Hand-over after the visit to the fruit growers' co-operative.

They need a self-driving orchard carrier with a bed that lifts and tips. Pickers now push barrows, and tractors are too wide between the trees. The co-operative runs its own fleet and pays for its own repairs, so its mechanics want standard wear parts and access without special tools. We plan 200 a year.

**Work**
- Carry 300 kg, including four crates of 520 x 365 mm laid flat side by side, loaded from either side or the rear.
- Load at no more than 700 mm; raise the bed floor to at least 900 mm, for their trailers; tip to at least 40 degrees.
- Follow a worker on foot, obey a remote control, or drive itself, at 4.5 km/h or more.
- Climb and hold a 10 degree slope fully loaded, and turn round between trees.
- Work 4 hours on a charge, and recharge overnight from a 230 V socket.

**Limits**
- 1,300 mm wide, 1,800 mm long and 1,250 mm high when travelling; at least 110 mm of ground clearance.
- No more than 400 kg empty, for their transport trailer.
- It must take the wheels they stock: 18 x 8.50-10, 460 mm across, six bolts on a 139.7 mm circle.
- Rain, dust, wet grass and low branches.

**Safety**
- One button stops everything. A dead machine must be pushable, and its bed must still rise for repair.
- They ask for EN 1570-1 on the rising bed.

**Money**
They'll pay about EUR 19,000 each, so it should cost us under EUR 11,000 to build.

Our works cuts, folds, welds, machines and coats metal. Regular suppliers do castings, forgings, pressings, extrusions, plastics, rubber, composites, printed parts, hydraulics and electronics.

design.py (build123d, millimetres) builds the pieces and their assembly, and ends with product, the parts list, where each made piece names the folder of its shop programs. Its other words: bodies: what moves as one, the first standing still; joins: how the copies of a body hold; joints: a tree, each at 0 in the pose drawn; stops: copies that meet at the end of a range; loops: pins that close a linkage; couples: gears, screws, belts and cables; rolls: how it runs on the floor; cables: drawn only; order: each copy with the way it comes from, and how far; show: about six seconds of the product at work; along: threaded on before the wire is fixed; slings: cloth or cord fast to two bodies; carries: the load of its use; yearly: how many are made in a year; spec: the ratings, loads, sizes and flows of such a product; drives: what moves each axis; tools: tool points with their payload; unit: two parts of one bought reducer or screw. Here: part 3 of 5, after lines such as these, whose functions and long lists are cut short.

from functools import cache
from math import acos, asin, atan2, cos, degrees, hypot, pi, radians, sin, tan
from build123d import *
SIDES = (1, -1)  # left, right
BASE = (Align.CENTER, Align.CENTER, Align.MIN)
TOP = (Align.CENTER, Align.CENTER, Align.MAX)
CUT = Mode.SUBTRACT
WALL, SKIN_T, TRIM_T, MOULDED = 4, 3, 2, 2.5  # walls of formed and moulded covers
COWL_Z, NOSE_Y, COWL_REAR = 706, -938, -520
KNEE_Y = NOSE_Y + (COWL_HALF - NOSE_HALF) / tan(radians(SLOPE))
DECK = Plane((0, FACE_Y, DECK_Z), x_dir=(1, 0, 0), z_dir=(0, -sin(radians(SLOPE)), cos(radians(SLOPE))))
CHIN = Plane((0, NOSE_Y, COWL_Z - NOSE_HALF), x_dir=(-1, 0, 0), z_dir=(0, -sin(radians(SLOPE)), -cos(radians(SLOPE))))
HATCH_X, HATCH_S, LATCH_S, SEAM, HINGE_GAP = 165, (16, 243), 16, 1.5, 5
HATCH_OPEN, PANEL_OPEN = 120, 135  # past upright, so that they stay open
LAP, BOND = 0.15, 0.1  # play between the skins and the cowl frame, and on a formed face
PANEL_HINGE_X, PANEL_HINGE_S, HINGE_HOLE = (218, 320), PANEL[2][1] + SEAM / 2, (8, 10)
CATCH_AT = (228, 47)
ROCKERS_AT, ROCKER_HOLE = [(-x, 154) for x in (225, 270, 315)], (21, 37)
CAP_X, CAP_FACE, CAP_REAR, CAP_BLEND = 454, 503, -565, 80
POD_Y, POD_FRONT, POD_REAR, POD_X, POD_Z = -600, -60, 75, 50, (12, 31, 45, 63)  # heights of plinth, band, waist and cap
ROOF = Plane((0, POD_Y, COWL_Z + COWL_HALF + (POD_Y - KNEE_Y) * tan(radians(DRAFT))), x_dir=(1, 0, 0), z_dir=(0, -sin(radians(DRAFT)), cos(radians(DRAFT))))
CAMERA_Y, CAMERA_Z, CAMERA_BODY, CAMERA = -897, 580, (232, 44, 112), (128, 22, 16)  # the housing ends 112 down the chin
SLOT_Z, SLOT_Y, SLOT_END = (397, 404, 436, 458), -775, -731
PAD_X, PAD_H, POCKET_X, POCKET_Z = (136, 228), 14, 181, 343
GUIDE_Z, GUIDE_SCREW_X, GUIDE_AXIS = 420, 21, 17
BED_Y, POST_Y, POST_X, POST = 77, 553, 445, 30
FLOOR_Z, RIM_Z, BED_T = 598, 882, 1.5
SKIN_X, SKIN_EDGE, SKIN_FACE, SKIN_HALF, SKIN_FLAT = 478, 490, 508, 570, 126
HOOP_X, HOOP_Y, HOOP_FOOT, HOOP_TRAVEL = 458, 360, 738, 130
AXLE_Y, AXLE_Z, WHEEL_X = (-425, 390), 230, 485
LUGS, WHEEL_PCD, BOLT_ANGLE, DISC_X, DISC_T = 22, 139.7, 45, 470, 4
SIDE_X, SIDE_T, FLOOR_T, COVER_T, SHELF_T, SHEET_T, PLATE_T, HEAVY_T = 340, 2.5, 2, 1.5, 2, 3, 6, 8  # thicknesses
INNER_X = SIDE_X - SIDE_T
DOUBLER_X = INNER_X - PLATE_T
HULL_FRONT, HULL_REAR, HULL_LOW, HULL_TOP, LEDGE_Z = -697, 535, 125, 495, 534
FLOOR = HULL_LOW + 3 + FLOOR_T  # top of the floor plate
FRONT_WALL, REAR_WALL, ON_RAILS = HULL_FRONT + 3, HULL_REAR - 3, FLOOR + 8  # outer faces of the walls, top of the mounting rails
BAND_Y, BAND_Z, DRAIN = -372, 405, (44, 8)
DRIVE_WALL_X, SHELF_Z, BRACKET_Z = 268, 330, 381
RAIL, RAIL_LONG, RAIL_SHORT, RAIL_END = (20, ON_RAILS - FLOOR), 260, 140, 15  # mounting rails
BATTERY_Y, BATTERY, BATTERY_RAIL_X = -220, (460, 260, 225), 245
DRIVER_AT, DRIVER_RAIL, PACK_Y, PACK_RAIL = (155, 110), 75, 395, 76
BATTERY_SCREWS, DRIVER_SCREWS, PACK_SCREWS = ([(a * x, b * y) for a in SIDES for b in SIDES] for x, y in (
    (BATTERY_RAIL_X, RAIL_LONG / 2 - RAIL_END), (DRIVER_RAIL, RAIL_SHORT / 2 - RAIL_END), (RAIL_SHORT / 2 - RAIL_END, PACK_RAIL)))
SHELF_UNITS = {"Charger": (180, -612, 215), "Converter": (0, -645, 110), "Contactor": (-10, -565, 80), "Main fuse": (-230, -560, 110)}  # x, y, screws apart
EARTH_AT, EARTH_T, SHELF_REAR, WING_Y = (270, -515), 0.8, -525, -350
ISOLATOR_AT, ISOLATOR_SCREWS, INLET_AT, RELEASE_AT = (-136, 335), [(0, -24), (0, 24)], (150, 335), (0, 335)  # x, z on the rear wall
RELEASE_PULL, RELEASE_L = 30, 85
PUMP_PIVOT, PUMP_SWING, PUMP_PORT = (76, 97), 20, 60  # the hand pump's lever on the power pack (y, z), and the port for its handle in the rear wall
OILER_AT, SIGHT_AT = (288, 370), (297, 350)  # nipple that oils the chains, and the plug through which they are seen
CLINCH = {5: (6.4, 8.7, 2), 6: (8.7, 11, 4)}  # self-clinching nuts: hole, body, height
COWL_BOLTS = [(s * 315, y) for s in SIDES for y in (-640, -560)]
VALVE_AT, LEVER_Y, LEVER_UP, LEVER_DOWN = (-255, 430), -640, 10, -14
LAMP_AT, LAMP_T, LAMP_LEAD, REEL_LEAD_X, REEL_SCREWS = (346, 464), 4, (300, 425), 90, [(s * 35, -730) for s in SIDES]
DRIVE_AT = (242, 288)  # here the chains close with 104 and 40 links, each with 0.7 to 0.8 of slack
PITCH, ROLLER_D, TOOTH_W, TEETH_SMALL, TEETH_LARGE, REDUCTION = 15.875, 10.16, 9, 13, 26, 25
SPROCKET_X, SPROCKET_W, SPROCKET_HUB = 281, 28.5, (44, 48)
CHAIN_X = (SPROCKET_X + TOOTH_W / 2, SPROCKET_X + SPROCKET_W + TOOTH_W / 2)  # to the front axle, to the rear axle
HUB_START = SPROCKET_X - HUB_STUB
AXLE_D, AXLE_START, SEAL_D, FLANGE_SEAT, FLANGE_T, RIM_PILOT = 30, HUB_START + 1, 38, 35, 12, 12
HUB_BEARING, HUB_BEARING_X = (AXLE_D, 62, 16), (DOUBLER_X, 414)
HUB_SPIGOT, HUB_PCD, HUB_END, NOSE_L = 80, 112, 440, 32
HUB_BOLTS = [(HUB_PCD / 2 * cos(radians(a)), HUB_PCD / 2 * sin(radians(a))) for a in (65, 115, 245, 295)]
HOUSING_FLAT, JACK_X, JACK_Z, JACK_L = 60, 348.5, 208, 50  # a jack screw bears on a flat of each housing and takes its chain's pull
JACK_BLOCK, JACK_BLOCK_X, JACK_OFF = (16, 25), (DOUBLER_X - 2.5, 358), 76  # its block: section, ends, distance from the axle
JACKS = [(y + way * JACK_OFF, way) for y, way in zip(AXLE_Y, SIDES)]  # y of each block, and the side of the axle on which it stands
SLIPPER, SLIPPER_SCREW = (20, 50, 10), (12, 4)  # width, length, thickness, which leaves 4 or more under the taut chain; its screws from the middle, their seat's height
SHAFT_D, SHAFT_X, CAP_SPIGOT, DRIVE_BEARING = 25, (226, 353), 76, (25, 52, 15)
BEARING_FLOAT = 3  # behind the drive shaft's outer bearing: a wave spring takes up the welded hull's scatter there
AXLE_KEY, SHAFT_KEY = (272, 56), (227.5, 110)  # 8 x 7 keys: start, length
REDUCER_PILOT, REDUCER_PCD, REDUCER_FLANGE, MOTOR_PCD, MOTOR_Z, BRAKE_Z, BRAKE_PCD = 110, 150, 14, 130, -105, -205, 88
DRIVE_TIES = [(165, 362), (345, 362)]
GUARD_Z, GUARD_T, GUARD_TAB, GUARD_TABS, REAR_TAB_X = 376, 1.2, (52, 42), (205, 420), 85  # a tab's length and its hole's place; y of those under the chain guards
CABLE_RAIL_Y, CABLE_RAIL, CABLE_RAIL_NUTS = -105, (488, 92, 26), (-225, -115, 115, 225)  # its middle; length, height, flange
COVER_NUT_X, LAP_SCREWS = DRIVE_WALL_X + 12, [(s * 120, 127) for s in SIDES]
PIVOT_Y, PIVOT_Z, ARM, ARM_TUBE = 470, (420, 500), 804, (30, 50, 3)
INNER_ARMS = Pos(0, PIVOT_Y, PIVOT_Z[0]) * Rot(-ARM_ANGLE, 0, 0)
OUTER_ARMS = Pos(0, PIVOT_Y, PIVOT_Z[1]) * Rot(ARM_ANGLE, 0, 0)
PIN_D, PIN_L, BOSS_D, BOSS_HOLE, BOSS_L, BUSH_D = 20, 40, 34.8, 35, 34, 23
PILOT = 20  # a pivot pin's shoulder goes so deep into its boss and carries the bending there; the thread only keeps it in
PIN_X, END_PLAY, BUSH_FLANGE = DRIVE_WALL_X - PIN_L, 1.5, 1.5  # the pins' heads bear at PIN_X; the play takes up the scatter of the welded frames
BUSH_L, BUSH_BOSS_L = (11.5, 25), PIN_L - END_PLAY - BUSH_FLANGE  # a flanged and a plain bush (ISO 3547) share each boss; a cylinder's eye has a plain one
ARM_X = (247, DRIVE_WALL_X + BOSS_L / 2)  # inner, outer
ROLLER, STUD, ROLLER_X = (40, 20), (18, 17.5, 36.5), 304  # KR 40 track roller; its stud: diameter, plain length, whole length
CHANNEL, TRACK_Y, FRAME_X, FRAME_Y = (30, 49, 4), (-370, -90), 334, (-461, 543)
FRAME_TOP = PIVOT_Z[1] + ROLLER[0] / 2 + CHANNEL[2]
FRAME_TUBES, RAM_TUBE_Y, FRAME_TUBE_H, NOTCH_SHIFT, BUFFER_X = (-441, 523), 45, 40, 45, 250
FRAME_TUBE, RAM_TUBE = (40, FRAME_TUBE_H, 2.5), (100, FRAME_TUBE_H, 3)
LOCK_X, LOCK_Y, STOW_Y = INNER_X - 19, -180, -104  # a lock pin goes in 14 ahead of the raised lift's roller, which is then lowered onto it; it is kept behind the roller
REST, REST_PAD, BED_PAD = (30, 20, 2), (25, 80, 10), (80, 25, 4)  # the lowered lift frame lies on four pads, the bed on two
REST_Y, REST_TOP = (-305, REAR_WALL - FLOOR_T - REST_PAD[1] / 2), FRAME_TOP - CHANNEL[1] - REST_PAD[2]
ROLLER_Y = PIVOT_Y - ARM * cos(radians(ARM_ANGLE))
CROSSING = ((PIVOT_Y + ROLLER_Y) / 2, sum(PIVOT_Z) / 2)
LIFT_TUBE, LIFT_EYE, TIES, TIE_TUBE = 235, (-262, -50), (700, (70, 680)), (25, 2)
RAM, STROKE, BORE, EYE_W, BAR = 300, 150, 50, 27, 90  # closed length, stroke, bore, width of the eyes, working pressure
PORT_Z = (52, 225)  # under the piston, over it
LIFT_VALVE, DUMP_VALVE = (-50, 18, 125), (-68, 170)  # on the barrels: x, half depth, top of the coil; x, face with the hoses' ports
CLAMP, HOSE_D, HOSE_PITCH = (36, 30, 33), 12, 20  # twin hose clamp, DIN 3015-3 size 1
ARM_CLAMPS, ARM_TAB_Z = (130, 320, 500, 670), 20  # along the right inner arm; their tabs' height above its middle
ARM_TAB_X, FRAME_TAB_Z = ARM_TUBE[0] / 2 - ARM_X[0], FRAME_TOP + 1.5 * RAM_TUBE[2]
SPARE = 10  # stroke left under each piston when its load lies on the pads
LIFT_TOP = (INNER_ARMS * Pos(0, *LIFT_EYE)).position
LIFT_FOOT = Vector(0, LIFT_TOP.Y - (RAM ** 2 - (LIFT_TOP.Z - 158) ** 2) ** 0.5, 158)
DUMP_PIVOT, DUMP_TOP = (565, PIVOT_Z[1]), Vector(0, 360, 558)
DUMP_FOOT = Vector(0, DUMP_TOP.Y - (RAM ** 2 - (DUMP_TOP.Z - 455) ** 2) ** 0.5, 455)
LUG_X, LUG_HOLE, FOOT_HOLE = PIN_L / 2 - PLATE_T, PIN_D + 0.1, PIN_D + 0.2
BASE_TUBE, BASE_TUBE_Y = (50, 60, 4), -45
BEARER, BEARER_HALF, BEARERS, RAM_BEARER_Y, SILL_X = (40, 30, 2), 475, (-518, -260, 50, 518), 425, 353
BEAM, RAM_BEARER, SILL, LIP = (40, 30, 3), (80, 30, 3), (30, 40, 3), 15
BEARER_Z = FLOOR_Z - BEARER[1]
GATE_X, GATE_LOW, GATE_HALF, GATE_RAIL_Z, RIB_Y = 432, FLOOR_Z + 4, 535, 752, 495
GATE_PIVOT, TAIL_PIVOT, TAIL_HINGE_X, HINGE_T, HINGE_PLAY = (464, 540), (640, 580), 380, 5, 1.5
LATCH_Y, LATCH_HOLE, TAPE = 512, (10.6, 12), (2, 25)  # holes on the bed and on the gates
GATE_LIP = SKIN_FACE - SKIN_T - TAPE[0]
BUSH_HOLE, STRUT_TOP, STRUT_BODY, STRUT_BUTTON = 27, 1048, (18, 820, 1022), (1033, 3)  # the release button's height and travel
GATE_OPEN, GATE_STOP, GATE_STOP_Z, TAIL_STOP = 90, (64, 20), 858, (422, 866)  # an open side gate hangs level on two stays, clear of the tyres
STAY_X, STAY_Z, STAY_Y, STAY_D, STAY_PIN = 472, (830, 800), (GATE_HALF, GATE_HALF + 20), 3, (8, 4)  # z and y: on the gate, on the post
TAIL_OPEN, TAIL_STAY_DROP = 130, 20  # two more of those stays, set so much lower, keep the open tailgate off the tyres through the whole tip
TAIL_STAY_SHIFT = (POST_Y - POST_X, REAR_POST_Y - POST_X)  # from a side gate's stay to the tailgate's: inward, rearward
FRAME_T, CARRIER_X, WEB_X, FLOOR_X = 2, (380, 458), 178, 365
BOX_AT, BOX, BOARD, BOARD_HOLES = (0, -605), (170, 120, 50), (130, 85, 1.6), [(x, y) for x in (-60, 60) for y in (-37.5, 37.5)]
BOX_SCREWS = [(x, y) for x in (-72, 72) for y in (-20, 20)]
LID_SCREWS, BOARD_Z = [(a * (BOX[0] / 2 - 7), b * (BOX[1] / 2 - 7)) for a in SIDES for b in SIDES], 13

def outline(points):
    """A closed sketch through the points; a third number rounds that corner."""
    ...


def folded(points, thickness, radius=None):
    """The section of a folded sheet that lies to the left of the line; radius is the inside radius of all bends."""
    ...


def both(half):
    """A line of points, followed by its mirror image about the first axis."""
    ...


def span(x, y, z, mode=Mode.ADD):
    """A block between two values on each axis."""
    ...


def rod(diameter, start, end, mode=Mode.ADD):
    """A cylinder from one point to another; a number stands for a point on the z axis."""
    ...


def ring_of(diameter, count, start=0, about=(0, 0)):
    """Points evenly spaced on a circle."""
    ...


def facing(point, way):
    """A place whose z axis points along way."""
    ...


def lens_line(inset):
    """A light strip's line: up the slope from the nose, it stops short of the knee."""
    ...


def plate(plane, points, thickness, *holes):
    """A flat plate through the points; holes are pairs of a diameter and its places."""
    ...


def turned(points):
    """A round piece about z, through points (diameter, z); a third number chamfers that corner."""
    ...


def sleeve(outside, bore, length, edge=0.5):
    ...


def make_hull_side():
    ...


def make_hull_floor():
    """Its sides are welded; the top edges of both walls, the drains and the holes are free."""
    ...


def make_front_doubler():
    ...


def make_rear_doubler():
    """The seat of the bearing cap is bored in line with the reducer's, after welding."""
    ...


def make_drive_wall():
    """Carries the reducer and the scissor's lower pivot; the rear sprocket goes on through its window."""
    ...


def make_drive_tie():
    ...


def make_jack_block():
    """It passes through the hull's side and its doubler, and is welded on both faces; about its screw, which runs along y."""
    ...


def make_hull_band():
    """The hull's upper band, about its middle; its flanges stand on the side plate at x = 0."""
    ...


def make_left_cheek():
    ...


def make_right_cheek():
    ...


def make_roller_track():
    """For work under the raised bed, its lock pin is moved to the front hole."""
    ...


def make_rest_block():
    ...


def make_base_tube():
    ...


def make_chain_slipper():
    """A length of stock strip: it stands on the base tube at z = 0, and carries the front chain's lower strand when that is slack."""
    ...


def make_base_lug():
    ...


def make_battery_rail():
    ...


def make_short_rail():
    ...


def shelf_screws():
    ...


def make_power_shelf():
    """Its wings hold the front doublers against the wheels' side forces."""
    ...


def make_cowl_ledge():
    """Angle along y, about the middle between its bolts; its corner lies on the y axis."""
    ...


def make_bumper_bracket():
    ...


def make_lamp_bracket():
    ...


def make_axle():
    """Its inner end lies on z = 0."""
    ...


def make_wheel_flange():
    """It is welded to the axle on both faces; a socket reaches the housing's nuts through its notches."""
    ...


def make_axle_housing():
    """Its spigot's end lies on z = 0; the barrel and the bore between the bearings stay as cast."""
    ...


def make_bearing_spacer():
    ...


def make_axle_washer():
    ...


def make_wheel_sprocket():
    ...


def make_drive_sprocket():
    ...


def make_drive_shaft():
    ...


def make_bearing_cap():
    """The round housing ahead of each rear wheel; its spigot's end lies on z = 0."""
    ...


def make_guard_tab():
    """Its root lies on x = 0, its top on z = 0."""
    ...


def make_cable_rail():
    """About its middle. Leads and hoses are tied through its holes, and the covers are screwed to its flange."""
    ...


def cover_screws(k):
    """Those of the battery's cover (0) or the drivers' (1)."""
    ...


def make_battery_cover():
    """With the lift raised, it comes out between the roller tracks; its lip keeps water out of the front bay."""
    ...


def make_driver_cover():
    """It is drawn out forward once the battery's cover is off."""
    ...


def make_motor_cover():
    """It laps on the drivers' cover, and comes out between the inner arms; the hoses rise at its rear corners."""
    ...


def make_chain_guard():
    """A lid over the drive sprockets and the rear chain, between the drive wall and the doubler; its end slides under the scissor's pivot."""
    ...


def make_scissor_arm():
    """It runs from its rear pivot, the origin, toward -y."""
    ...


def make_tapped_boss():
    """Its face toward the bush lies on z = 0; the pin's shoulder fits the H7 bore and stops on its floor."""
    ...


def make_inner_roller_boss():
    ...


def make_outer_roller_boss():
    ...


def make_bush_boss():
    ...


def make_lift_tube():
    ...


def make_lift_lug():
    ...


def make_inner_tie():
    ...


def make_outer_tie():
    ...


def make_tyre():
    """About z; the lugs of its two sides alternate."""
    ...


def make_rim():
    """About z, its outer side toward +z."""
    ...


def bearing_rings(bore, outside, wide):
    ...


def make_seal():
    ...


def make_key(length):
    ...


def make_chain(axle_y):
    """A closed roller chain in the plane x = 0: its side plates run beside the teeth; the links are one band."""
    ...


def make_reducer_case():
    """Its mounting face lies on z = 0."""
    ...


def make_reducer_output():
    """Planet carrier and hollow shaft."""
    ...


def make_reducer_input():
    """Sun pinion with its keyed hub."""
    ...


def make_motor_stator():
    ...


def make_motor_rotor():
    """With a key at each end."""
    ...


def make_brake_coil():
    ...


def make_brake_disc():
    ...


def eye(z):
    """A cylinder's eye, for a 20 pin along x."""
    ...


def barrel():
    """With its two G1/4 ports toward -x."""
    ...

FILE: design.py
def make_cylinder_barrel():
    """The dump's: both hoses enter its load-holding valve, and each one's pressure opens the way out for the other."""
    (x, face), (low, high) = DUMP_VALVE, PORT_Z
    with BuildPart() as part:
        add(barrel())
        span((x - 22, -36), (-15, 15), (face, high + 15))
        rod(20, (-36, 0, low), (-50, 0, low))
        rod(8, (-44, 0, low), (-44, 0, face))
    return part.part


def make_lift_barrel():
    """The poppet valve on its lower port lets oil in, and lets it out only while its coil is fed; the upper port has a breather."""
    (x, half, top), (low, high) = LIFT_VALVE, PORT_Z
    with BuildPart() as part:
        add(barrel())
        span((x - 18, -32), (-half, half), (low - half, low + half))
        rod(32, (x, 0, low + half), (x, 0, top))
        rod(16, (-36, 0, high), (-44, 0, high))
    return part.part


def make_cylinder_rod():
    with BuildPart() as part:
        add([eye(RAM), turned([(0, 42 + SPARE), (BORE - 0.05, 42 + SPARE), (BORE - 0.05, 85), (25, 85), (25, RAM - 12), (0, RAM - 12)])])
        rod(BUSH_D, (-20, 0, RAM), (20, 0, RAM), CUT)
    return part.part


def make_power_pack():
    """Motor, valve block and tank along x, on a foot plate."""
    with BuildPart() as part:
        Box(RAIL_SHORT, 2 * PACK_RAIL + 24, 5, align=BASE)
        Box(70, 120, 135, align=BASE)
        rod(112, (35, 0, 75), (215, 0, 75))
        rod(126, (-35, 0, 75), (-240, 0, 75))
        rod(30, (-190, 0, 130), (-190, 0, 150))  # filler with breather
        span((80, 130), (-22, 22), (125, 150))  # start relay
        y, z = PUMP_PIVOT
        span((-17, 17), (60, y + 22), (z - 27, z + 27))  # head of the hand pump
        for angle in (-PUMP_SWING, PUMP_SWING):
            with Locations(Pos(0, y, z) * Rot(angle, 0, 0)):
                Box(22.2, 50, 22, align=(Align.CENTER, Align.MIN, Align.CENTER), mode=CUT)
        rod(22.2, (-11.1, y, z), (11.1, y, z), CUT)
        rod(8.05, (-17, y, z), (17, y, z), CUT)
        with Locations(*[(x, y, 5) for x, y in PACK_SCREWS]):
            Hole(3.3, 5)
    return part.part


def make_pump_lever():
    """The hand pump's socket, about x: it takes a 16 bar, such as the wheel wrench, and raises the bed of a robot that has no power."""
    with BuildPart() as part:
        rod(22, (-11, 0, 0), (11, 0, 0))
        span((-11, 11), (0, 38), (-11, 11))
        rod(8, (-17, 0, 0), (17, 0, 0))
        rod(16.4, (0, 6, 0), (0, 38, 0), CUT)
    return part.part


def make_valve_body():
    """Its back lies on z = 0, its spindle along z."""
    with BuildPart() as part:
        Box(60, 60, 40, align=BASE)
        add(turned([(0, 16), (26, 16), (26, 24), (16.05, 24), (16.05, 40), (0, 40)]), mode=CUT)
        for s in SIDES:
            rod(6, (s * 20, 0, 0), (s * 20, 0, 14), CUT)
    return part.part


def make_valve_lever():
    """Spindle, hub and lever, which runs along x; the spindle shifts a spool inside the valve."""
    z = LEVER_Y - FRONT_WALL - FLOOR_T
    with BuildPart() as part:
        add(turned([(0, 16.1), (25.9, 16.1), (25.9, 23.9), (16, 23.9), (16, 41), (30, 41), (30, z + 11, 1), (0, z + 11)]))
        rod(10, (0, 0, z), (160, 0, z))
    return part.part


def shoulder_screw(diameter, shoulder, thread, length, head):
    """ISO 7379: the head stands on z = 0."""
    with BuildPart() as part:
        add(turned([(0, -shoulder - length), (thread, -shoulder - length, 0.8), (thread, -shoulder), (diameter - 0.02, -shoulder), (diameter - 0.02, 0), (head[0], 0), (*head, 1), (0, head[1])]))
        with BuildSketch(Plane.XY.offset(head[1])):
            RegularPolygon(diameter / 4, 6, major_radius=False)
        extrude(amount=-head[1] / 2, mode=CUT)
    return part.part


def make_roller_stud():
    """Its collar bears on z = 0."""
    diameter, plain, whole = STUD
    with BuildPart() as part:
        add(turned([(0, -whole), (diameter, -whole, 0.8), (diameter, -plain), (diameter - 0.02, -plain), (diameter - 0.02, 0), (31, 0), (31, 2.8), (22, 2.8), (22, 18.2), (31, 18.2), (31, 21.2), (0, 21.2)]))
        with BuildSketch(Plane.XY.offset(21.2)):
            RegularPolygon(4, 6, major_radius=False)
        extrude(amount=-6, mode=CUT)
    return part.part


def make_roller_ring():
    low, high = 0.8, 0.8 + ROLLER[1]
    return turned([(22.05, 3), (31.2, 3), (31.2, low), (ROLLER[0], low, 1), (ROLLER[0], high, 1), (31.2, high), (31.2, 18), (22.05, 18)])


def rubber_pad(size):
    with BuildPart() as part:
        with BuildSketch():
            RectangleRounded(*size[:2], 3)
        extrude(amount=size[2])
    return part.part


def lock_pin(grip, head):
    """A 10 mm ball-lock pin: its head stands on z = 0. Its button and balls are drawn pressed in."""
    return turned([(0, -grip - 10), (10, -grip - 10, 2), (10, 0), (head[0], 0, 1), (*head, 1.5), (12, head[1]), (12, head[1] - 1), (0, head[1] - 1)])


def sleeved_pin(sleeve_size, diameter, balls, lug, tip, head):
    """A ball-lock pin with a sleeve (diameter, length) under its head, which stands on z = 0. Its balls are out behind the lug, drawn as one bead."""
    wide, long = sleeve_size
    back = -long - lug
    return turned([(0, back - tip), (diameter, back - tip, 1), (diameter, back - 2.5), (balls, back - 1.2), (balls, back - 0.05), (diameter, back - 0.05), (diameter, -long),
                   (wide, -long), (wide, 0), (head[0], 0, 1), (*head, 1.5), (12, head[1]), (12, head[1] - 1), (0, head[1] - 1)])


def make_gate_stay():
    """A wire rope with an eyelet at each end, in the plane x = 0; it hangs in a loop behind the gate's skin."""
    (y0, y1), (z0, z1), (x, z), swing = [y + STAY_PIN[1] / 2 for y in STAY_Y], STAY_Z, GATE_PIVOT, radians(GATE_OPEN)
    lowered = Vector(x + (STAY_X - x) * cos(swing) + (z0 - z) * sin(swing), y0, z - (STAY_X - x) * sin(swing) + (z0 - z) * cos(swing))
    low = (z0 + z1 + pi * (y1 - y0) / 2 - (lowered - Vector(STAY_X, y1, z1)).length) / 2
    with BuildPart() as part:
        with BuildLine(Plane.YZ) as path:
            Line((y0, z0 - 7), (y0, low))
            ThreePointArc((y0, low), ((y0 + y1) / 2, low - (y1 - y0) / 2), (y1, low))
            Line((y1, low), (y1, z1 - 7))
        with BuildSketch(Plane.XY.offset(z0 - 7)):
            with Locations((0, y0)):
                Circle(STAY_D / 2)
        sweep(path=path.line)
        for y, z in ((y0, z0), (y1, z1)):
            rod(17, (0, y - 1.8, z), (0, y + 1.8, z))
            rod(STAY_PIN[0] + 0.3, (0, y - 2, z), (0, y + 2, z), CUT)
    return part.part


def make_hose_clamp():
    """It stands on z = 0, and the hoses pass along y."""
    with BuildPart() as part:
        Box(*CLAMP, align=BASE)
        rod(6.6, 0, CLAMP[2], CUT)
        for s in SIDES:
            rod(HOSE_D, *[(s * HOSE_PITCH / 2, y, CLAMP[2] / 2) for y in (-CLAMP[1], CLAMP[1])], CUT)
    return part.part


def lined_bush(length, flanged=False):
    """ISO 3547, wrapped bronze with a PTFE lining, which needs no grease; its bore is drawn as it is once pressed in. A flange stands on z = 0."""
    bore, seat = PIN_D + 0.06, BUSH_D + 0.06
    head = [(30, 0), (30, BUSH_FLANGE), (seat, BUSH_FLANGE)] if flanged else [(seat, 0, 0.5)]
    return turned([(bore, 0, 0.3), *head, (seat, length, 0.5), (bore, length, 0.3)])


def make_nipple():
    """DIN 71412 A, M6: its hexagon stands on z = 0."""
    with BuildPart() as part:
        add(turned([(2, -8), (6, -8, 0.5), (6, 0), (5, 0), (5, 5), (6.5, 6.5), (6.5, 8), (4.5, 10), (2, 10)]))
        with BuildSketch():
            RegularPolygon(4.5, 6, major_radius=False)
            Circle(1, mode=CUT)
        extrude(amount=3)
    return part.part


def clip_bush(bore):
    """Its collar stands on z = 0, and its four fingers catch under the sheet."""
    with BuildPart() as part:
        add(turned([(bore, -12), (BUSH_HOLE - 2, -12), (BUSH_HOLE + 1.2, -BED_T - 1), (BUSH_HOLE + 1.2, -BED_T - 0.05), (BUSH_HOLE - 0.1, -BED_T - 0.05), (BUSH_HOLE - 0.1, 0),
                    (32, 0), (32, 8, 1), (bore, 8, 0.5)]))
        for angle in (45, 135):
            Box(40, 3, 12, align=TOP, rotation=(0, 0, angle), mode=CUT)
    return part.part


def tube_plug(wide, high, wall):
    """Its head stands on the tube's end at x = 0, and its shank enters along -x; the ribs are one face."""
    with BuildPart() as part:
        with BuildSketch(Plane.YZ):
            RectangleRounded(wide, high, 1.5 * wall)
        extrude(amount=1.5)
        with BuildSketch(Plane.YZ):
            RectangleRounded(wide - 2 * wall + 0.06, high - 2 * wall + 0.06, wall)
            Rectangle(wide - 2 * wall - 4, high - 2 * wall - 4, mode=CUT)
        extrude(amount=-9)
    return part.part


def make_skin_tape():
    """Thick enough to let the skin grow in the sun."""
    with BuildPart() as part:
        span((GATE_LIP, GATE_LIP + TAPE[0]), (5 - RIB_Y, RIB_Y - 5), (0, TAPE[1]))
    return part.part


def make_strut_body():
    """The tube of a locking gas spring, with its valve in the forked head; about its own axis, at its height."""
    (diameter, low, top), (z, travel) = STRUT_BODY, STRUT_BUTTON
    with BuildPart() as part:
        add(turned([(8.05, low), (diameter, low, 1), (diameter, top, 1), (8, top), (8, STRUT_TOP - 14), (0, STRUT_TOP - 14), (0, low + 16 + HOOP_TRAVEL + 10),
                    (14, low + 16 + HOOP_TRAVEL + 10), (14, low + 16), (8.05, low + 16)]))
        span((-6, 6), (-7, 7), (z - 5, STRUT_TOP + 8))
        rod(7.1, (0, -1 - travel, z), (0, 1, z), CUT)
        rod(5.05, (0, 1, z), (0, 7, z), CUT)
        span((-2.2, 2.2), (-7, 7), (STRUT_TOP - 10, STRUT_TOP + 8), CUT)
        rod(6.2, (-6, 0, STRUT_TOP), (6, 0, STRUT_TOP), CUT)
    return part.part


def make_strut_button():
    """The thumb presses it while the hand holds the hoop's middle."""
    z, travel = STRUT_BUTTON
    with BuildPart() as part:
        for diameter, start, end in ((7, -1, 1), (5, 1, 7 + travel), (10, 7 + travel, 14)):
            rod(diameter, (0, start, z), (0, end, z))
    return part.part


def make_strut_rod():
    low, foot = STRUT_BODY[1], GATE_LOW + BED_T
    return turned([(0, foot - 14), (8, foot - 14, 0.6), (8, foot), (16, foot), (16, foot + 6), (8, foot + 6), (8, low + 16), (13.95, low + 16), (13.95, low + 26), (0, low + 26)])


# ---------------------------------------------------------------- bought: electrics

def flanged_unit(size, screws, fins=0, studs=()):
    """A cased unit on a 5 mm foot, with cooling fins or terminal studs on top."""
    with BuildPart() as part:
        Box(2 * max(x for x, _ in screws) + 16, size[1], 5, align=BASE)
        Box(*size, align=BASE)
        fillet(part.faces().sort_by(Axis.Z)[-1].edges(), 3)
        if fins:
            with Locations((0, 0, size[2])):
                with GridLocations((size[0] - 20) / (fins - 1), 0, fins, 1):
                    Box(3, size[1] - 10, 10, align=BASE)
        for x, y in studs:
            rod(14, (x, y, size[2]), (x, y, size[2] + 8))
        with Locations(*[(x, y, 5) for x, y in screws]):
            Hole(3.3, 5)
    return part.part


def shelf_unit(name, deep, high, fins=0, studs=()):
    apart = SHELF_UNITS[name][2]
    return flanged_unit((apart - 22, deep, high), [(s * apart / 2, 0) for s in SIDES], fins, studs)

def make_battery():
    with BuildPart() as part:
        add(flanged_unit(BATTERY, BATTERY_SCREWS))
        span((-110, -50), (-BATTERY[1] / 2 - 25, 0), (160, 190))  # keyed and sealed power plug
    return part.part


def make_motor_driver():
    return flanged_unit((2 * DRIVER_RAIL - 22, RAIL_SHORT - 10, 45), DRIVER_SCREWS, fins=9)


def make_antenna():
    with BuildPart() as part:
        Box(40, 40, 13, align=BASE)
        fillet(part.edges().filter_by(Axis.Z), 8)
    return part.part


def clinch_nut(diameter):
    hole, body, high = CLINCH[diameter]
    return turned([(diameter, -0.9), (hole, -0.9), (hole, 0), (body, 0), (body, high), (diameter, high)])


def tapped_case(size, screws, fins=0):
    """A cased unit with M4 holes in its back, which lies on z = 0."""
    with BuildPart() as part:
        Box(*size, align=BASE)
        fillet(part.edges().filter_by(Axis.Z), 6)
        if fins:
            with Locations((0, 0, size[2])):
                with GridLocations((size[0] - 20) / (fins - 1), 0, fins, 1):
                    Box(3, size[1] - 10, 8, align=BASE)
        for x, y in screws:
            rod(4, (x, y, 0), (x, y, 10), CUT)
    return part.part


def make_isolator():
    """Its case stands on z = 0 inside the hull, and its knob comes through the wall."""
    with BuildPart() as part:
        add(tapped_case((60, 60, 45), ISOLATOR_SCREWS))
        rod(31, -8, 0)
        span((-14, 14), (-4, 4), (-26, -8))
        for s in SIDES:
            rod(14, (s * 14, 0, 45), (s * 14, 0, 53))
    return part.part


def make_earth_washer():
    """Serrated, to bite into the bare shelf; its teeth aren't drawn."""
    with BuildPart() as part:
        Cylinder(5.5, EARTH_T, align=BASE)
        Hole(3.2)
    return part.part


def make_earth_lug():
    """A ring terminal, its barrel toward -x."""
    with BuildPart() as part:
        Cylinder(6, EARTH_T, align=BASE)
        span((-12, 0), (-2, 2), (0, EARTH_T))
        rod(6, (-10, 0, 3), (-20, 0, 3))
        Hole(3.2)
    return part.part


def make_magnet_catch():
    """Under the deck frame, in the deck's axes."""
    with BuildPart() as part:
        span((-12, 12), (-22, 7), (-WALL - FRAME_T - 8, -WALL - FRAME_T))
    return part.part


def make_catch_strike():
    with BuildPart() as part:
        span((-12, 12), (-7, 7), (-WALL - FRAME_T, -WALL))
    return part.part


def make_box_base():
    """Die-cast enclosure, with bosses for the board and for the lid."""
    wide, deep, high = BOX
    with BuildPart() as part:
        with BuildSketch():
            RectangleRounded(wide, deep, 8)
        extrude(amount=high - 4)
        with BuildSketch(Plane.XY.offset(3)):
            RectangleRounded(wide - 5, deep - 5, 5.5)
            with Locations(*LID_SCREWS):
                Circle(6.5, mode=CUT)
        extrude(amount=high, mode=CUT)
        for places, diameter, top, thread, floor in ((BOARD_HOLES, 6, BOARD_Z, 3, 5), (BOX_SCREWS, 9, 10, 4, 0), (LID_SCREWS, 9, high - 4, 4, high - 14)):
            for x, y in places:
                rod(diameter, (x, y, 2), (x, y, top))
                rod(thread, (x, y, floor), (x, y, top), CUT)
        for s in SIDES:  # sealed sockets
            span((s * (wide / 2 - 1), s * (wide / 2 + 12)), (-36, 36), (16, 38))
    return part.part


def make_box_lid():
    wide, deep, _ = BOX
    return plate(Plane.XY, [(x, y, 8) for x, y in both([(-wide / 2, deep / 2), (wide / 2, deep / 2)])], 4, (4.5, LID_SCREWS))


def panel_control(head, below=36):
    """A 22 mm panel device: its bezel stands on z = 0, and a nut draws it to the panel."""
    return turned([(0, -below), (20, -below), (20, -14), (22, -14), (22, 0), *head])


def make_switch_nut():
    with BuildPart() as part:
        with BuildSketch():
            RegularPolygon(13.5, 8, major_radius=False)
            Circle(11, mode=CUT)
        extrude(amount=-4)
    return part.part


def make_release_body():
    """The sleeve of the brakes' release. The contact in its tail is shut only while the knob is fully in."""
    return turned([(0, -RELEASE_L), (20, -RELEASE_L), (20, -14), (22, -14), (22, 0), (28, 0), (28, 4), (8.05, 4), (8.05, -14), (14, -14), (14, -20 - RELEASE_PULL), (0, -20 - RELEASE_PULL)])


def make_release_knob():
    """Pulled out, it frees both brakes, and a ratchet holds it there."""
    return turned([(0, -20 - RELEASE_PULL), (13.95, -20 - RELEASE_PULL), (13.95, -14 - RELEASE_PULL), (8, -14 - RELEASE_PULL), (8, 20), (44, 24), (44, 34, 3), (0, 34)])


def make_stop_button():
    return panel_control([(31, 0), (31, 6), (18, 6), (18, 11), (29, 11), (29, 21, 3), (0, 22)], 44)


def make_stop_guard():
    """A collar around the stop button's bezel, open toward the front."""
    with BuildPart() as part:
        add(turned([(31.3, 0), (40, 0), (37, 18, 0.6), (33, 18), (31.3, 6)]))
        span((-11, 11), (-30, 0), (7, 25), CUT)
    return part.part


def make_key_switch():
    with BuildPart() as part:
        add(panel_control([(34, 0), (32, 10, 1), (24, 10), (22, 14), (0, 14)], 44))
        with BuildSketch(Plane.XZ):
            with Locations((0, 21)):
                RectangleRounded(24, 18, 5)
        extrude(amount=3.5, both=True)
    return part.part


def make_button_bezel():
    return panel_control([(30, 0), (28, 13, 1), (22, 13), (22, 9), (0, 9)], 32)


def make_button_cap():
    return turned([(0, 9), (21.8, 9), (21.8, 16, 1.5), (0, 17)])


def rocker(below, grip):
    """A sealed snap-in rocker switch: its bezel stands on z = 0, and its barbs catch behind a wall as thick as grip."""
    wide, long = ROCKER_HOLE[0] - 0.2, ROCKER_HOLE[1] - 0.2
    with BuildPart() as part:
        Box(wide, long, below, align=TOP)
        extrude(Plane.YZ * outline([(-long / 2 - 0.6, -grip), (long / 2 + 0.6, -grip), (long / 2, -grip - 4), (-long / 2, -grip - 4)]), amount=4, both=True)
        for s in SIDES:
            span((-5, 5), (s * (long / 2 - 2), s * (long / 2 - 1)), (-below, -0.5), CUT)
        with BuildSketch():
            RectangleRounded(24, 44, 5)
        extrude(amount=2)
        extrude(Plane.YZ * outline([(-18, 2), (18, 2), (18, 5, 1), (0, 4, 20), (-18, 7, 1)]), amount=8, both=True)
    return part.part


def make_panel_hinge(leaf):
    """One leaf of a surface hinge about x, 5 above the seam: leaf 1 is fixed and has the stop, leaf -1 moves."""
    half, middle = 14, 6.9 if leaf < 0 else 7.1
    with BuildPart() as part:
        span((-half, half), (leaf * 5, leaf * 15), (0, 6))
        if leaf > 0:
            lean = radians(180 - PANEL_OPEN)
            extrude(Plane.YZ * outline([(1, 0), (7, 0), *[(y, 5 + y * tan(lean) - 1 / cos(lean)) for y in (7, 1)]]), amount=half, both=True)
            rod(9, (-half, 0, 5), (half, 0, 5))
            rod(9.6, (-middle, 0, 5), (middle, 0, 5), CUT)
            rod(4, (-half, 0, 5), (half, 0, 5))
        else:
            span((-middle, middle), (0, -6), (0.5, 6))
            rod(9, (-middle, 0, 5), (middle, 0, 5))
            rod(4.05, (-half, 0, 5), (half, 0, 5), CUT)
        with Locations(*[(s * HINGE_HOLE[0], leaf * HINGE_HOLE[1], 6) for s in SIDES]):
            Hole(2, 6)
    return part.part


def make_hatch_hinge(leaf):
    """One leaf of a continuous hinge about x, in the seam behind the hatch: leaf 1 is fixed and has the stop."""
    half, edge, axis = HATCH_X - 12, HINGE_GAP / 2, 1.5
    with BuildPart() as part:
        span((-half, half), (leaf * 1.5, leaf * 14), (-WALL - 1, -WALL))
        span((-half, half), (leaf * 1.5, leaf * edge), (-WALL, -1.3))
        for k in range(9):
            if k % 2 == (leaf < 0):
                x = (-half + k * half / 4.5 + 0.1, -half + (k + 1) * half / 4.5 - 0.1)
                rod(4.9, (x[0], 0, axis), (x[1], 0, axis))
                span(x, (leaf * 1.5, leaf * edge), (-1.3, axis))
                if k in (3, 5):  # two lugs come down on the fixed leaf's pad
                    with Locations(Pos(0, 0, axis) * Rot(HATCH_OPEN - 90, 0, 0)):
                        with Locations((sum(x) / 2, -1, 0)):
                            Box(x[1] - x[0], 2, 5.5, align=BASE)
                if k == 4:
                    span(x, (1.5, 6), (0.4, axis))
                    span((-half / 3, half / 3), (2.6, 6), (0.4, axis))
        rod(2 + 0.05 * (leaf < 0), (-half, 0, axis), (half, 0, axis), Mode.ADD if leaf > 0 else CUT)
    return part.part


def make_latch_body():
    """The post of a turn button: it snaps into the cowl's rim."""
    with BuildPart() as part:
        add(turned([(0, -WALL - 3), (4.4, -WALL - 3), (5.8, -WALL), (4.9, -WALL), (4.9, 0), (10, 0), (10, 2), (6, 2), (6, 7), (9, 7), (9, 9), (0, 9)]))
        span((-0.7, 0.7), (-4, 4), (-WALL - 3, -0.5), CUT)
    return part.part


def make_latch_knob():
    """Its toe holds the hatch down."""
    with BuildPart() as part:
        add(turned([(6.05, 2.05), (16, 2.05), (16, 5), (20, 7), (20, 12, 1.5), (0, 12), (0, 9.1), (9.2, 9.1), (9.2, 6.95), (6.05, 6.95)]))
        span((-5, 5), (6, 15), (0.05, 4))
    return part.part


def make_lamp_strip():
    """Red and green LEDs on a flexible strip."""
    with BuildPart() as part:
        line = lens_line(WALL + LAP + FRAME_T)
        extrude(Plane.YZ * folded(line, 3), amount=11, both=True)
    return part.part


def make_rear_lamp():
    """Its back lies on z = 0."""
    with BuildPart() as part:
        Box(24, 58, 6, align=BASE)
        extrude(Plane.YZ * outline([(-17, 6), (17, 6), (17, 34, 4), (-14, 24, 4)]), amount=12, both=True)
        with Locations((0, -22, 6), (0, 22, 6)):
            Hole(2.25, 6)
    return part.part


def make_stereo_camera():
    with BuildPart() as part:
        with BuildSketch():
            SlotOverall(*CAMERA[:2])
        extrude(amount=CAMERA[2])
        with Locations(*[(x, 0, CAMERA[2]) for x in (-50, -14, 14, 50)]):
            Hole(6, 1)
    return part.part


def make_pod_camera():
    """Its neck enters the pod along -z."""
    with BuildPart() as part:
        rod(12, -16, 0.5)
        add(Pos(0, 5, 0) * turned([(0, 0.5), (32, 0.5), (32, 10, 3), (16, 10), (14, 9), (0, 9)]))
    return part.part


def make_wire_reel():
    """Its face lies on z = 0 behind the bumper, and the wire leaves along z."""
    low = BRACKET_Z - GUIDE_Z
    with BuildPart() as part:
        span((-55, 55), (low, 40), (-72, -3))
        span((-30, 30), (-11, 11), (-3, 0))
        for s in SIDES:
            rod(4, (s * GUIDE_SCREW_X, 0, 0), (s * GUIDE_SCREW_X, 0, -10), CUT)
        for x, y in REEL_SCREWS:
            rod(6, (x, low, SLOT_Y + WALL - y), (x, low + 12, SLOT_Y + WALL - y), CUT)
    return part.part


def make_guide_fork():
    """Its back lies on z = 0, and its swivel turns about y."""
    with BuildPart() as part:
        span((-27, 27), (-11.5, 11.5), (0, 2))
        extrude(Plane.XZ * outline([(-27, 0), (27, 0), (27, 12, 8), (12, 30, 10), (-12, 30, 10), (-27, 12, 8)]), amount=11.5, both=True)
        span((-30, 30), (-8, 8), (2, 40), CUT)
        rod(6.05, (0, -12, GUIDE_AXIS), (0, 12, GUIDE_AXIS), CUT)
        for x, diameter in ((-GUIDE_SCREW_X, 4.5), (GUIDE_SCREW_X, 4.5), (0, 10)):
            rod(diameter, (x, 0, 0), (x, 0, 2), CUT)
    return part.part


def make_guide_swivel():
    """With the pull ring on the wire's end."""
    with BuildPart() as part:
        rod(6, (0, -11.5, GUIDE_AXIS), (0, 11.5, GUIDE_AXIS))
        rod(26, (0, -7.9, GUIDE_AXIS), (0, 7.9, GUIDE_AXIS))
        with Locations(Pos(0, 0, GUIDE_AXIS + 19) * Rot(90, 0, 0)):
            Torus(8, 2)
    return part.part


def make_grommet(hole, bore):
    """For a 2 mm wall that stands on z = 0: its tapered lip is pushed through along z."""
    return turned([(bore, -2), (hole + 6, -2), (hole + 6, 0), (hole, 0), (hole, 2), (hole + 1.8, 2), (hole + 1.8, 2.8), (hole - 1, 5), (bore, 5)])


# ---------------------------------------------------------------- bought: screws and nuts

HEADS = {"ISO4762": {4: (7, 4, 3), 5: (8.5, 5, 4), 6: (10, 6, 5), 8: (13, 8, 6)},  # across, high, key
         "ISO7380": {3: (5.7, 1.65, 2), 4: (7.6, 2.2, 2.5), 5: (9.5, 2.75, 3), 6: (10.5, 3.3, 4)},
         "ISO4017": {6: (10, 4, 0), 8: (13, 5.3, 0), 12: (18, 7.5, 0)}, "TAPPING": {4.2: (8, 3.5, 0)}}
NUTS = {6: (10, 7), 8: (13, 9.2), 10: (16, 11.4), 16: (24, 19.6)}  # ISO 7040: across flats, high
WASHERS = {6: (6.4, 12, 1.6)}  # ISO 7089: bore, outside, thick


@cache
def screw(kind, diameter, length):
    across, high, key = HEADS[kind][diameter]
    with BuildPart() as part:
        add(turned([(0, -length), (diameter, -length, 1.7 if kind == "TAPPING" else min(0.6, diameter * 0.12)), (diameter, 0), (0, 0)]))
        if kind == "ISO4017":
            with BuildSketch():
                RegularPolygon(across / 2, 6, major_radius=False)
            extrude(amount=high)
        else:
            add(turned([(0, 0), (across, 0), (across, high, high * {"ISO4762": 0.1, "ISO7380": 0.7, "TAPPING": 0.4}[kind]), (0, high)]))
        if key:
            with BuildSketch(Plane.XY.offset(high)):
                RegularPolygon(key / 2, 6, major_radius=False)
            extrude(amount=-high * 0.55, mode=CUT)
    return part.part


def make_coach_bolt():
    """ISO 8678 M10 x 35: its square neck can't turn in the slot, so the chains are set from outside."""
    with BuildPart() as part:
        add(turned([(0, -35), (10, -35, 0.6), (10, 0), (22, 0), (22, 1), (12, 5), (0, 5)]))
        Box(10.4, 10.4, 4, align=TOP)
    return part.part


def make_plain_nut():
    """ISO 4032 M8: it locks a hinge pin or a jack screw in its thread."""
    with BuildPart() as part:
        with BuildSketch():
            RegularPolygon(6.5, 6, major_radius=False)
            Circle(4, mode=CUT)
        extrude(amount=6.8)
        add(turned([(0, 0), (13, 0), (16, 1.2), (16, 5.6), (13, 6.8), (0, 6.8)]), mode=Mode.INTERSECT)
    return part.part


def washer(diameter):
    bore, outside, thick = WASHERS[diameter]
    return turned([(bore, 0), (outside, 0), (outside, thick), (bore, thick)])


@cache
def nut(diameter):
    across, high = NUTS[diameter]
    with BuildPart() as part:
        with BuildSketch():
            RegularPolygon(across / 2, 6, major_radius=False)
        extrude(amount=high * 0.75)
        rod(across * 0.9, 0, high)
        Hole(diameter / 2)
    return part.part


# ---------------------------------------------------------------- places

HUBS = [(s, y) for s in SIDES for y in AXLE_Y]  # left front, left rear, right front, right rear
HERE, FLIP = Location(), Rot(180, 0, 0)
TURNS = (HERE, Rot(0, 0, 180))
GATES = [Pos(0, BED_Y, 0) * turn for turn in TURNS]
COWL_ENDS = [Pos(0, 0, COWL_Z) * Rot(0, angle, 0) for angle in (0, 180)]
COVERS = [end * Plane.YZ.offset(CAP_FACE + BOND).location for end in COWL_ENDS]
SKINS = [Plane((s * SKIN_X, BED_Y, COWL_Z), x_dir=(0, 1, 0), z_dir=(s, 0, 0)).location for s in SIDES]
ON_DECK, ON_ROOF, ON_CHIN = DECK.location, ROOF.location, CHIN.location
POD = ON_ROOF * Pos(0, 0, BOND)
HATCH_HINGE = ON_DECK * Pos(0, HATCH_S[1] + HINGE_GAP / 2, 0)
BATTERY_AT, PACK_AT = Pos(0, BATTERY_Y, ON_RAILS), Pos(0, PACK_Y, ON_RAILS)
DRIVERS_AT = [Pos(s * DRIVER_AT[0], DRIVER_AT[1], ON_RAILS) for s in SIDES]
CONTROLLER = Pos(*BOX_AT, LEDGE_Z + FRAME_T)
VALVE = Plane((VALVE_AT[0], FRONT_WALL + FLOOR_T, VALVE_AT[1]), x_dir=(-1, 0, 0), z_dir=(0, 1, 0)).location
LAMPS = [Plane((s * LAMP_AT[0], HULL_REAR + LAMP_T, LAMP_AT[1]), x_dir=(-1, 0, 0), z_dir=(0, 1, 0)).location for s in SIDES]
RAMS = [Plane(foot, x_dir=(1, 0, 0), z_dir=top - foot).location for foot, top in ((LIFT_FOOT, LIFT_TOP), (DUMP_FOOT, DUMP_TOP))]
EYES = [(p.Y, p.Z) for p in (LIFT_FOOT, LIFT_TOP, DUMP_FOOT, DUMP_TOP)]
PIVOTS = [(PIVOT_Y, PIVOT_Z[0]), CROSSING, (PIVOT_Y, PIVOT_Z[1]), DUMP_PIVOT]
ROLLERS = [(ROLLER_Y, z) for z in PIVOT_Z]
POSTS = [[Pos(s * POST_X, BED_Y + end * POST_Y, 0) for s in SIDES] for end in (-1, 1)]  # front, rear


def placed(piece, *places):
    return [place * piece for place in places]


def across(side, x, y, z, way=1):
    """A place on the left or right side: its z axis points outward (way 1) or inward (-1), its y axis up."""
    return Plane((side * x, y, z), x_dir=(0, side * way, 0), z_dir=(side * way, 0, 0)).location


def ahead(x, y, z):
    """A place whose z axis points ahead, its y axis up."""
    return Plane((x, y, z), x_dir=(1, 0, 0), z_dir=(0, -1, 0)).location


def spots(places, points, z=0, turn=HERE):
    return [place * Pos(*point, z) * turn for place in places for point in points]


def slabs(x, thickness):
    """For a plate along the robot whose inner face lies at x: left, right."""
    return [Pos(x, 0, 0), Pos(-x - thickness, 0, 0)]


def pairs(x, points, way=1):
    return [across(s, x, y, z, way) for y, z in points for s in SIDES]


def on_hubs(x, way=1):
    return [across(s, x, y, AXLE_Z, way) for s, y in HUBS]


def on_drives(x=DRIVE_WALL_X, way=1):
    return pairs(x, [DRIVE_AT], way)


def tube_ends(length, *tubes):
    """Both ends of each box tube, the x axis pointing out of it."""
    return [tube * turn * Pos(length / 2, 0, 0) for tube in tubes for turn in TURNS]


def hinge_ends(y, x=GATE_PIVOT[0], z=GATE_PIVOT[1], way=1):
    """The two hinges of each side gate: the z axis points away from the gate's middle (way 1) or toward it."""
    return [gate * facing((x, end * y, z), (0, end * way, 0)) for gate in GATES for end in SIDES]


def gate_ends(x, y, z=0):
    """Both ends of each side gate, in the gate's axes."""
    return [gate * Pos(x, end * y, z) for gate in GATES for end in SIDES]


def tail_ends(x, y, z=0):
    """The places on the tailgate, left and right, that answer to those at a side gate's ends; the z axis points up."""
    inward, rearward = TAIL_STAY_SHIFT
    return [Pos(0, rearward, -TAIL_STAY_DROP) * Rot(0, 0, 90) * Pos(x, -s * (y - inward), z) for s in SIDES]


def jacks(along):
    """On the line of each jack screw, so far from its block's middle toward the head; the z axis points that way."""
    return [facing((s * JACK_X, y + way * along, JACK_Z), (0, way, 0)) for s in SIDES for y, way in JACKS]


if __name__ == "__main__":
    hub_inner, hub_outer = bearing_rings(*HUB_BEARING)
    drive_inner, drive_outer = bearing_rings(*DRIVE_BEARING)
    hub_seats = [across(s, x, y, AXLE_Z) for s, y in HUBS for x in HUB_BEARING_X]
    hinge_pin = shoulder_screw(10, 10, 8, 13, (16, 7))
    panel_hinges = spots([ON_DECK], [(s * x, PANEL_HINGE_S) for s in SIDES for x in PANEL_HINGE_X])
    filler = ON_ROOF * Pos(0, (COWL_REAR + KNEE_Y) / 2 - POD_Y, -WALL)
    rests = [Pos(s * (INNER_X - REST[0] / 2), y, REST_TOP) for s in SIDES for y in REST_Y]
    arms = [pair * Pos(s * x, 0, 0) for pair, x in zip((INNER_ARMS, OUTER_ARMS), ARM_X) for s in SIDES]
    frame_tubes = [Pos(0, y, FRAME_TOP + FRAME_TUBE_H / 2) for y in (*FRAME_TUBES, RAM_TUBE_Y)]
    bearers = [Pos(0, y, BEARER_Z + BEARER[1] / 2) for y in (*[BED_Y + along for along in BEARERS], RAM_BEARER_Y)]
    sills = [Pos(s * SILL_X, BED_Y, BEARER_Z - SILL[1] / 2) * Rot(0, 0, 90) for s in SIDES]
    guard_tabs = [*[Pos(s * DOUBLER_X, y, GUARD_Z) * turn for s, turn in zip(SIDES, TURNS) for y in GUARD_TABS],
                  *[Pos(s * REAR_TAB_X, REAR_WALL - FLOOR_T, GUARD_Z + GUARD_T) * Rot(0, 0, 90) for s in SIDES]]
    hose_tabs = [*[INNER_ARMS * Pos(ARM_TAB_X, -along, ARM_TAB_Z) * Rot(0, 0, 180) for along in ARM_CLAMPS],
                 Plane((DUMP_VALVE[0], RAM_TUBE_Y - RAM_TUBE[0] / 2, FRAME_TAB_Z), x_dir=(0, 1, 0), z_dir=(0, 0, -1)).location]
    hose_clamps = [*spots(hose_tabs[:-1], [(-GUARD_TAB[1], 0)]), *spots(hose_tabs[-1:], [(-GUARD_TAB[1], 0)], 0, Rot(0, 0, 90))]
    slippers = [Pos(s * CHAIN_X[0], BASE_TUBE_Y, FLOOR + BASE_TUBE[1]) for s in SIDES]
    tail_screws = [facing(place.position, (s, 0, 0)) for y, z in zip(STAY_Y, STAY_Z) for s, place in zip(SIDES, tail_ends(STAY_X, y + STAY_PIN[1], z))]
    isolator = ahead(ISOLATOR_AT[0], REAR_WALL - FLOOR_T, ISOLATOR_AT[1])
    inlet, release = (facing((x, REAR_WALL, z), (0, 1, 0)) for x, z in (INLET_AT, RELEASE_AT))
    catches = spots([ON_DECK], [(s * CATCH_AT[0], CATCH_AT[1]) for s in SIDES])

    assembly = Compound(children=[
        HERE * make_hull_floor(),  # Hull floor-1
        *placed(make_hull_side(), *slabs(INNER_X, SIDE_T)),  # Hull side
        *placed(make_front_doubler(), *slabs(DOUBLER_X, PLATE_T)),  # Front doubler
        *placed(make_rear_doubler(), *slabs(DOUBLER_X, PLATE_T)),  # Rear doubler
        *placed(make_drive_wall(), *slabs(DRIVE_WALL_X, PLATE_T)),  # Drive wall
        *placed(make_drive_tie(), *[Pos(s * (DOUBLER_X + DRIVE_WALL_X + PLATE_T) / 2, y, z) for s in SIDES for y, z in DRIVE_TIES]),  # Drive tie
        *placed(make_hull_band(), *[Pos(s * SIDE_X, (HULL_REAR + BAND_Y) / 2, (HULL_TOP + BAND_Z) / 2) * turn for s, turn in zip(SIDES, TURNS)]),  # Hull band
        HERE * make_left_cheek(),  # Left cheek-1
        HERE * make_right_cheek(),  # Right cheek-1
        *placed(make_roller_track(), *[Pos(s * INNER_X, sum(TRACK_Y) / 2, PIVOT_Z[0] + 0.5) * turn for s, turn in zip(SIDES, (HERE, Rot(0, 180, 0)))]),  # Roller track
        Pos(0, BASE_TUBE_Y, FLOOR + BASE_TUBE[1] / 2) * make_base_tube(),  # Base tube-1
        *placed(make_base_lug(), *slabs(LUG_X, PLATE_T)),  # Base lug
        *placed(make_battery_rail(), *[Pos(s * BATTERY_RAIL_X, BATTERY_Y, FLOOR) for s in SIDES]),  # Battery rail
        *placed(make_short_rail(), *spots(DRIVERS_AT, [(s * DRIVER_RAIL, 0) for s in SIDES], -RAIL[1]),
                *spots([PACK_AT], [(0, s * PACK_RAIL) for s in SIDES], -RAIL[1], Rot(0, 0, 90))),  # Short rail
        HERE * make_power_shelf(),  # Power shelf-1
        *placed(clinch_nut(6), *spots([HERE], [*shelf_screws(), EARTH_AT], SHELF_Z - SHELF_T, FLIP)),  # Shelf nut
        *placed(make_cowl_ledge(), *[Pos(s * INNER_X, (COWL_BOLTS[0][1] + COWL_BOLTS[1][1]) / 2, LEDGE_Z) * turn for s, turn in zip(SIDES, (Rot(0, 180, 0), FLIP))]),  # Cowl ledge
        HERE * make_bumper_bracket(),  # Bumper bracket-1
        *placed(clinch_nut(6), *[ahead(s * POCKET_X, SLOT_Y + WALL + SHEET_T, POCKET_Z) * FLIP for s in SIDES]),  # Bumper nut
        *placed(make_cable_rail(), *[Pos(0, CABLE_RAIL_Y, 0) * turn for turn in TURNS]),  # Cable rail
        *placed(clinch_nut(5), *spots([HERE], [(s * COVER_NUT_X, CABLE_RAIL_Y + y) for s in SIDES for y in CABLE_RAIL_NUTS], GUARD_Z - COVER_T, FLIP), *spots([HERE], LAP_SCREWS, GUARD_Z, FLIP)),  # Bay nut
        *placed(make_rest_block(), *spots(rests, [(0, 0)], -REST[1] / 2, Rot(0, 0, 90))),  # Rest block
        *placed(rubber_pad(REST_PAD), *rests),  # Rest pad
        *placed(lock_pin(50, (25, 18)), *[Pos(s * LOCK_X, STOW_Y, REST_TOP - REST[1]) for s in SIDES]),  # Lock pin
        *placed(make_guard_tab(), *guard_tabs, *hose_tabs),  # Guard tab
        *placed(make_lamp_bracket(), *[Pos(s * LAMP_AT[0], HULL_REAR, LAMP_AT[1]) for s in SIDES]),  # Lamp bracket
        *placed(make_jack_block(), *[Pos(s * JACK_X, y, JACK_Z) * turn for s, turn in zip(SIDES, TURNS) for y, _ in JACKS]),  # Jack block

        *placed(make_axle_housing(), *on_hubs(DOUBLER_X)),  # Axle housing
        *placed(hub_inner, *hub_seats),  # Axle bearing inner ring
        *placed(hub_outer, *hub_seats),  # Axle bearing outer ring
        *placed(make_bearing_spacer(), *on_hubs(HUB_BEARING_X[0] + HUB_BEARING[2])),  # Bearing spacer
        *placed(make_seal(), *on_hubs(HUB_END - 8)),  # Axle seal
        *placed(make_axle(), *on_hubs(AXLE_START)),  # Axle
        *placed(make_wheel_flange(), *on_hubs(DISC_X - FLANGE_T)),  # Wheel flange
        *placed(make_coach_bolt(), *spots(on_hubs(DOUBLER_X, -1), HUB_BOLTS)),  # Housing bolt
        *placed(nut(10), *spots(on_hubs(SIDE_X + FLANGE_T), HUB_BOLTS)),  # Housing nut
        *placed(screw("ISO4017", 8, JACK_L), *jacks(HOUSING_FLAT + JACK_L - JACK_OFF)),  # Jack screw
        *placed(make_plain_nut(), *jacks(JACK_BLOCK[0] / 2)),  # Jack nut
        *placed(make_key(AXLE_KEY[1]), *spots(on_hubs(AXLE_KEY[0]), [(0, AXLE_D / 2 - 4)])),  # Axle key
        *placed(make_wheel_sprocket(), *[across(s, SPROCKET_X + (SPROCKET_W + TOOTH_W) * (y > 0), y, AXLE_Z, 1 - 2 * (y > 0)) for s, y in HUBS]),  # Wheel sprocket
        *placed(make_axle_washer(), *on_hubs(HUB_START, -1)),  # Axle washer
        *placed(screw("ISO4017", 12, 30), *on_hubs(HUB_START - 5, -1)),  # Axle end bolt, thread lock
        *placed(make_rim(), *on_hubs(WHEEL_X)),  # Rim
        *placed(make_tyre(), *[Pos(s * WHEEL_X, y, AXLE_Z) * Plane.YZ.location for s, y in HUBS]),  # Tyre
        *placed(screw("ISO4017", 12, 20), *spots(on_hubs(DISC_X + DISC_T), ring_of(WHEEL_PCD, 6, BOLT_ANGLE))),  # Wheel bolt

        *placed(make_reducer_case(), *on_drives()),  # Reducer case
        *placed(make_reducer_output(), *on_drives()),  # Reducer output
        *placed(make_reducer_input(), *on_drives()),  # Reducer input
        *placed(make_motor_stator(), *on_drives()),  # Motor stator
        *placed(make_motor_rotor(), *on_drives()),  # Motor rotor
        *placed(make_brake_coil(), *on_drives()),  # Brake coil
        *placed(make_brake_disc(), *on_drives()),  # Brake disc
        *placed(screw("ISO4762", 6, 20), *spots(on_drives(), ring_of(REDUCER_PCD, 8, 22.5), -REDUCER_FLANGE, FLIP)),  # Reducer screw, thread lock
        *placed(screw("ISO4762", 8, 20), *spots(on_drives(), ring_of(MOTOR_PCD, 4, 45), MOTOR_Z - 10, FLIP)),  # Motor screw, thread lock
        *placed(screw("ISO4762", 6, 40), *spots(on_drives(), ring_of(BRAKE_PCD, 3, 90), BRAKE_Z - 30, FLIP)),  # Brake screw, thread lock
        *placed(make_drive_shaft(), *on_drives(SHAFT_X[0])),  # Drive shaft
        *placed(make_key(SHAFT_KEY[1]), *spots(on_drives(SHAFT_KEY[0]), [(0, SHAFT_D / 2 - 4)])),  # Shaft key
        *placed(make_drive_sprocket(), *on_drives(SPROCKET_X), *on_drives(SPROCKET_X + SPROCKET_W)),  # Drive sprocket
        *placed(drive_inner, *on_drives(SHAFT_X[1] - DRIVE_BEARING[2])),  # Shaft bearing inner ring
        *placed(drive_outer, *on_drives(SHAFT_X[1] - DRIVE_BEARING[2])),  # Shaft bearing outer ring
        *placed(sleeve(DRIVE_BEARING[1] - 1, 44, BEARING_FLOAT, 0.1), *on_drives(SHAFT_X[1])),  # Bearing spring
        *placed(make_bearing_cap(), *on_drives(DOUBLER_X)),  # Bearing cap
        *placed(screw("ISO4017", 6, 20), *spots(on_drives(SIDE_X + 10), ring_of(HUB_PCD, 6, 30))),  # Cap bolt, thread lock
        *placed(make_nipple(), *pairs(SIDE_X, [OILER_AT])),  # Oil nipple
        *placed(screw("ISO4017", 12, 20), *pairs(SIDE_X, [SIGHT_AT])),  # Sight plug
        *placed(make_chain_slipper(), *slippers),  # Chain slipper
        *placed(screw("ISO7380", 5, 10), *spots(slippers, [(0, end * SLIPPER_SCREW[0]) for end in SIDES], SLIPPER_SCREW[1])),  # Slipper screw, thread lock
        *placed(make_chain(AXLE_Y[0]), *[Pos(s * CHAIN_X[0], 0, 0) for s in SIDES]),  # Front chain
        *placed(make_chain(AXLE_Y[1]), *[Pos(s * CHAIN_X[1], 0, 0) for s in SIDES]),  # Rear chain

        *placed(make_chain_guard(), Pos(0, 0, GUARD_Z), Pos(0, 0, GUARD_Z + GUARD_T) * Rot(0, 180, 0)),  # Chain guard
        HERE * make_battery_cover(),  # Battery cover-1
        HERE * make_driver_cover(),  # Driver cover-1
        HERE * make_motor_cover(),  # Motor cover-1
        *placed(screw("ISO7380", 5, 10), *spots([HERE], cover_screws(0) + cover_screws(1), GUARD_Z + GUARD_T), *spots([HERE], LAP_SCREWS, GUARD_Z + 2 * GUARD_T)),  # Bay screw
        *placed(screw("ISO7380", 6, 8), *spots(guard_tabs, [(-GUARD_TAB[1], 0)], GUARD_T)),  # Guard screw, thread lock

        *placed(make_scissor_arm(), *arms),  # Scissor arm
        *placed(tube_plug(*ARM_TUBE), *tube_ends(ARM + 56, *spots(arms, [(0, -ARM / 2)], 0, Rot(0, 0, 90)))),  # Arm plug
        INNER_ARMS * Pos(0, -LIFT_TUBE, 0) * make_lift_tube(),  # Lift tube-1
        *placed(make_lift_lug(), *[INNER_ARMS * slab for slab in slabs(LUG_X, PLATE_T)]),  # Lift lug
        INNER_ARMS * Pos(0, -TIES[0], 0) * Rot(0, 90, 0) * make_inner_tie(),  # Inner tie-1
        *placed(make_outer_tie(), *spots([OUTER_ARMS], [(0, -along) for along in TIES[1]], 0, Rot(0, 90, 0))),  # Outer tie
        *placed(make_tapped_boss(), *pairs(DRIVE_WALL_X, PIVOTS)),  # Tapped boss
        *placed(make_outer_roller_boss(), *pairs(ROLLER_X, ROLLERS[:1], -1)),  # Outer roller boss
        *placed(make_inner_roller_boss(), *pairs(ROLLER_X, ROLLERS[1:], -1)),  # Inner roller boss
        *placed(make_bush_boss(), *pairs(PIN_X + END_PLAY / 2, PIVOTS)),  # Bush boss
        *placed(lined_bush(BUSH_L[0], flanged=True), *pairs(DRIVE_WALL_X - END_PLAY / 2, PIVOTS, -1)),  # Pivot bush
        *placed(lined_bush(BUSH_L[1]), *pairs(PIN_X + END_PLAY, PIVOTS), *[across(1, -BUSH_L[1] / 2, y, z) for y, z in EYES]),  # Plain bush
        *placed(shoulder_screw(PIN_D, PIN_L + PILOT, 16, 22, (30, 14)), *pairs(PIN_X, PIVOTS, -1)),  # Pivot pin, thread lock
        *placed(make_roller_stud(), *pairs(ROLLER_X, ROLLERS)),  # Roller stud
        *placed(make_roller_ring(), *pairs(ROLLER_X, ROLLERS)),  # Roller ring
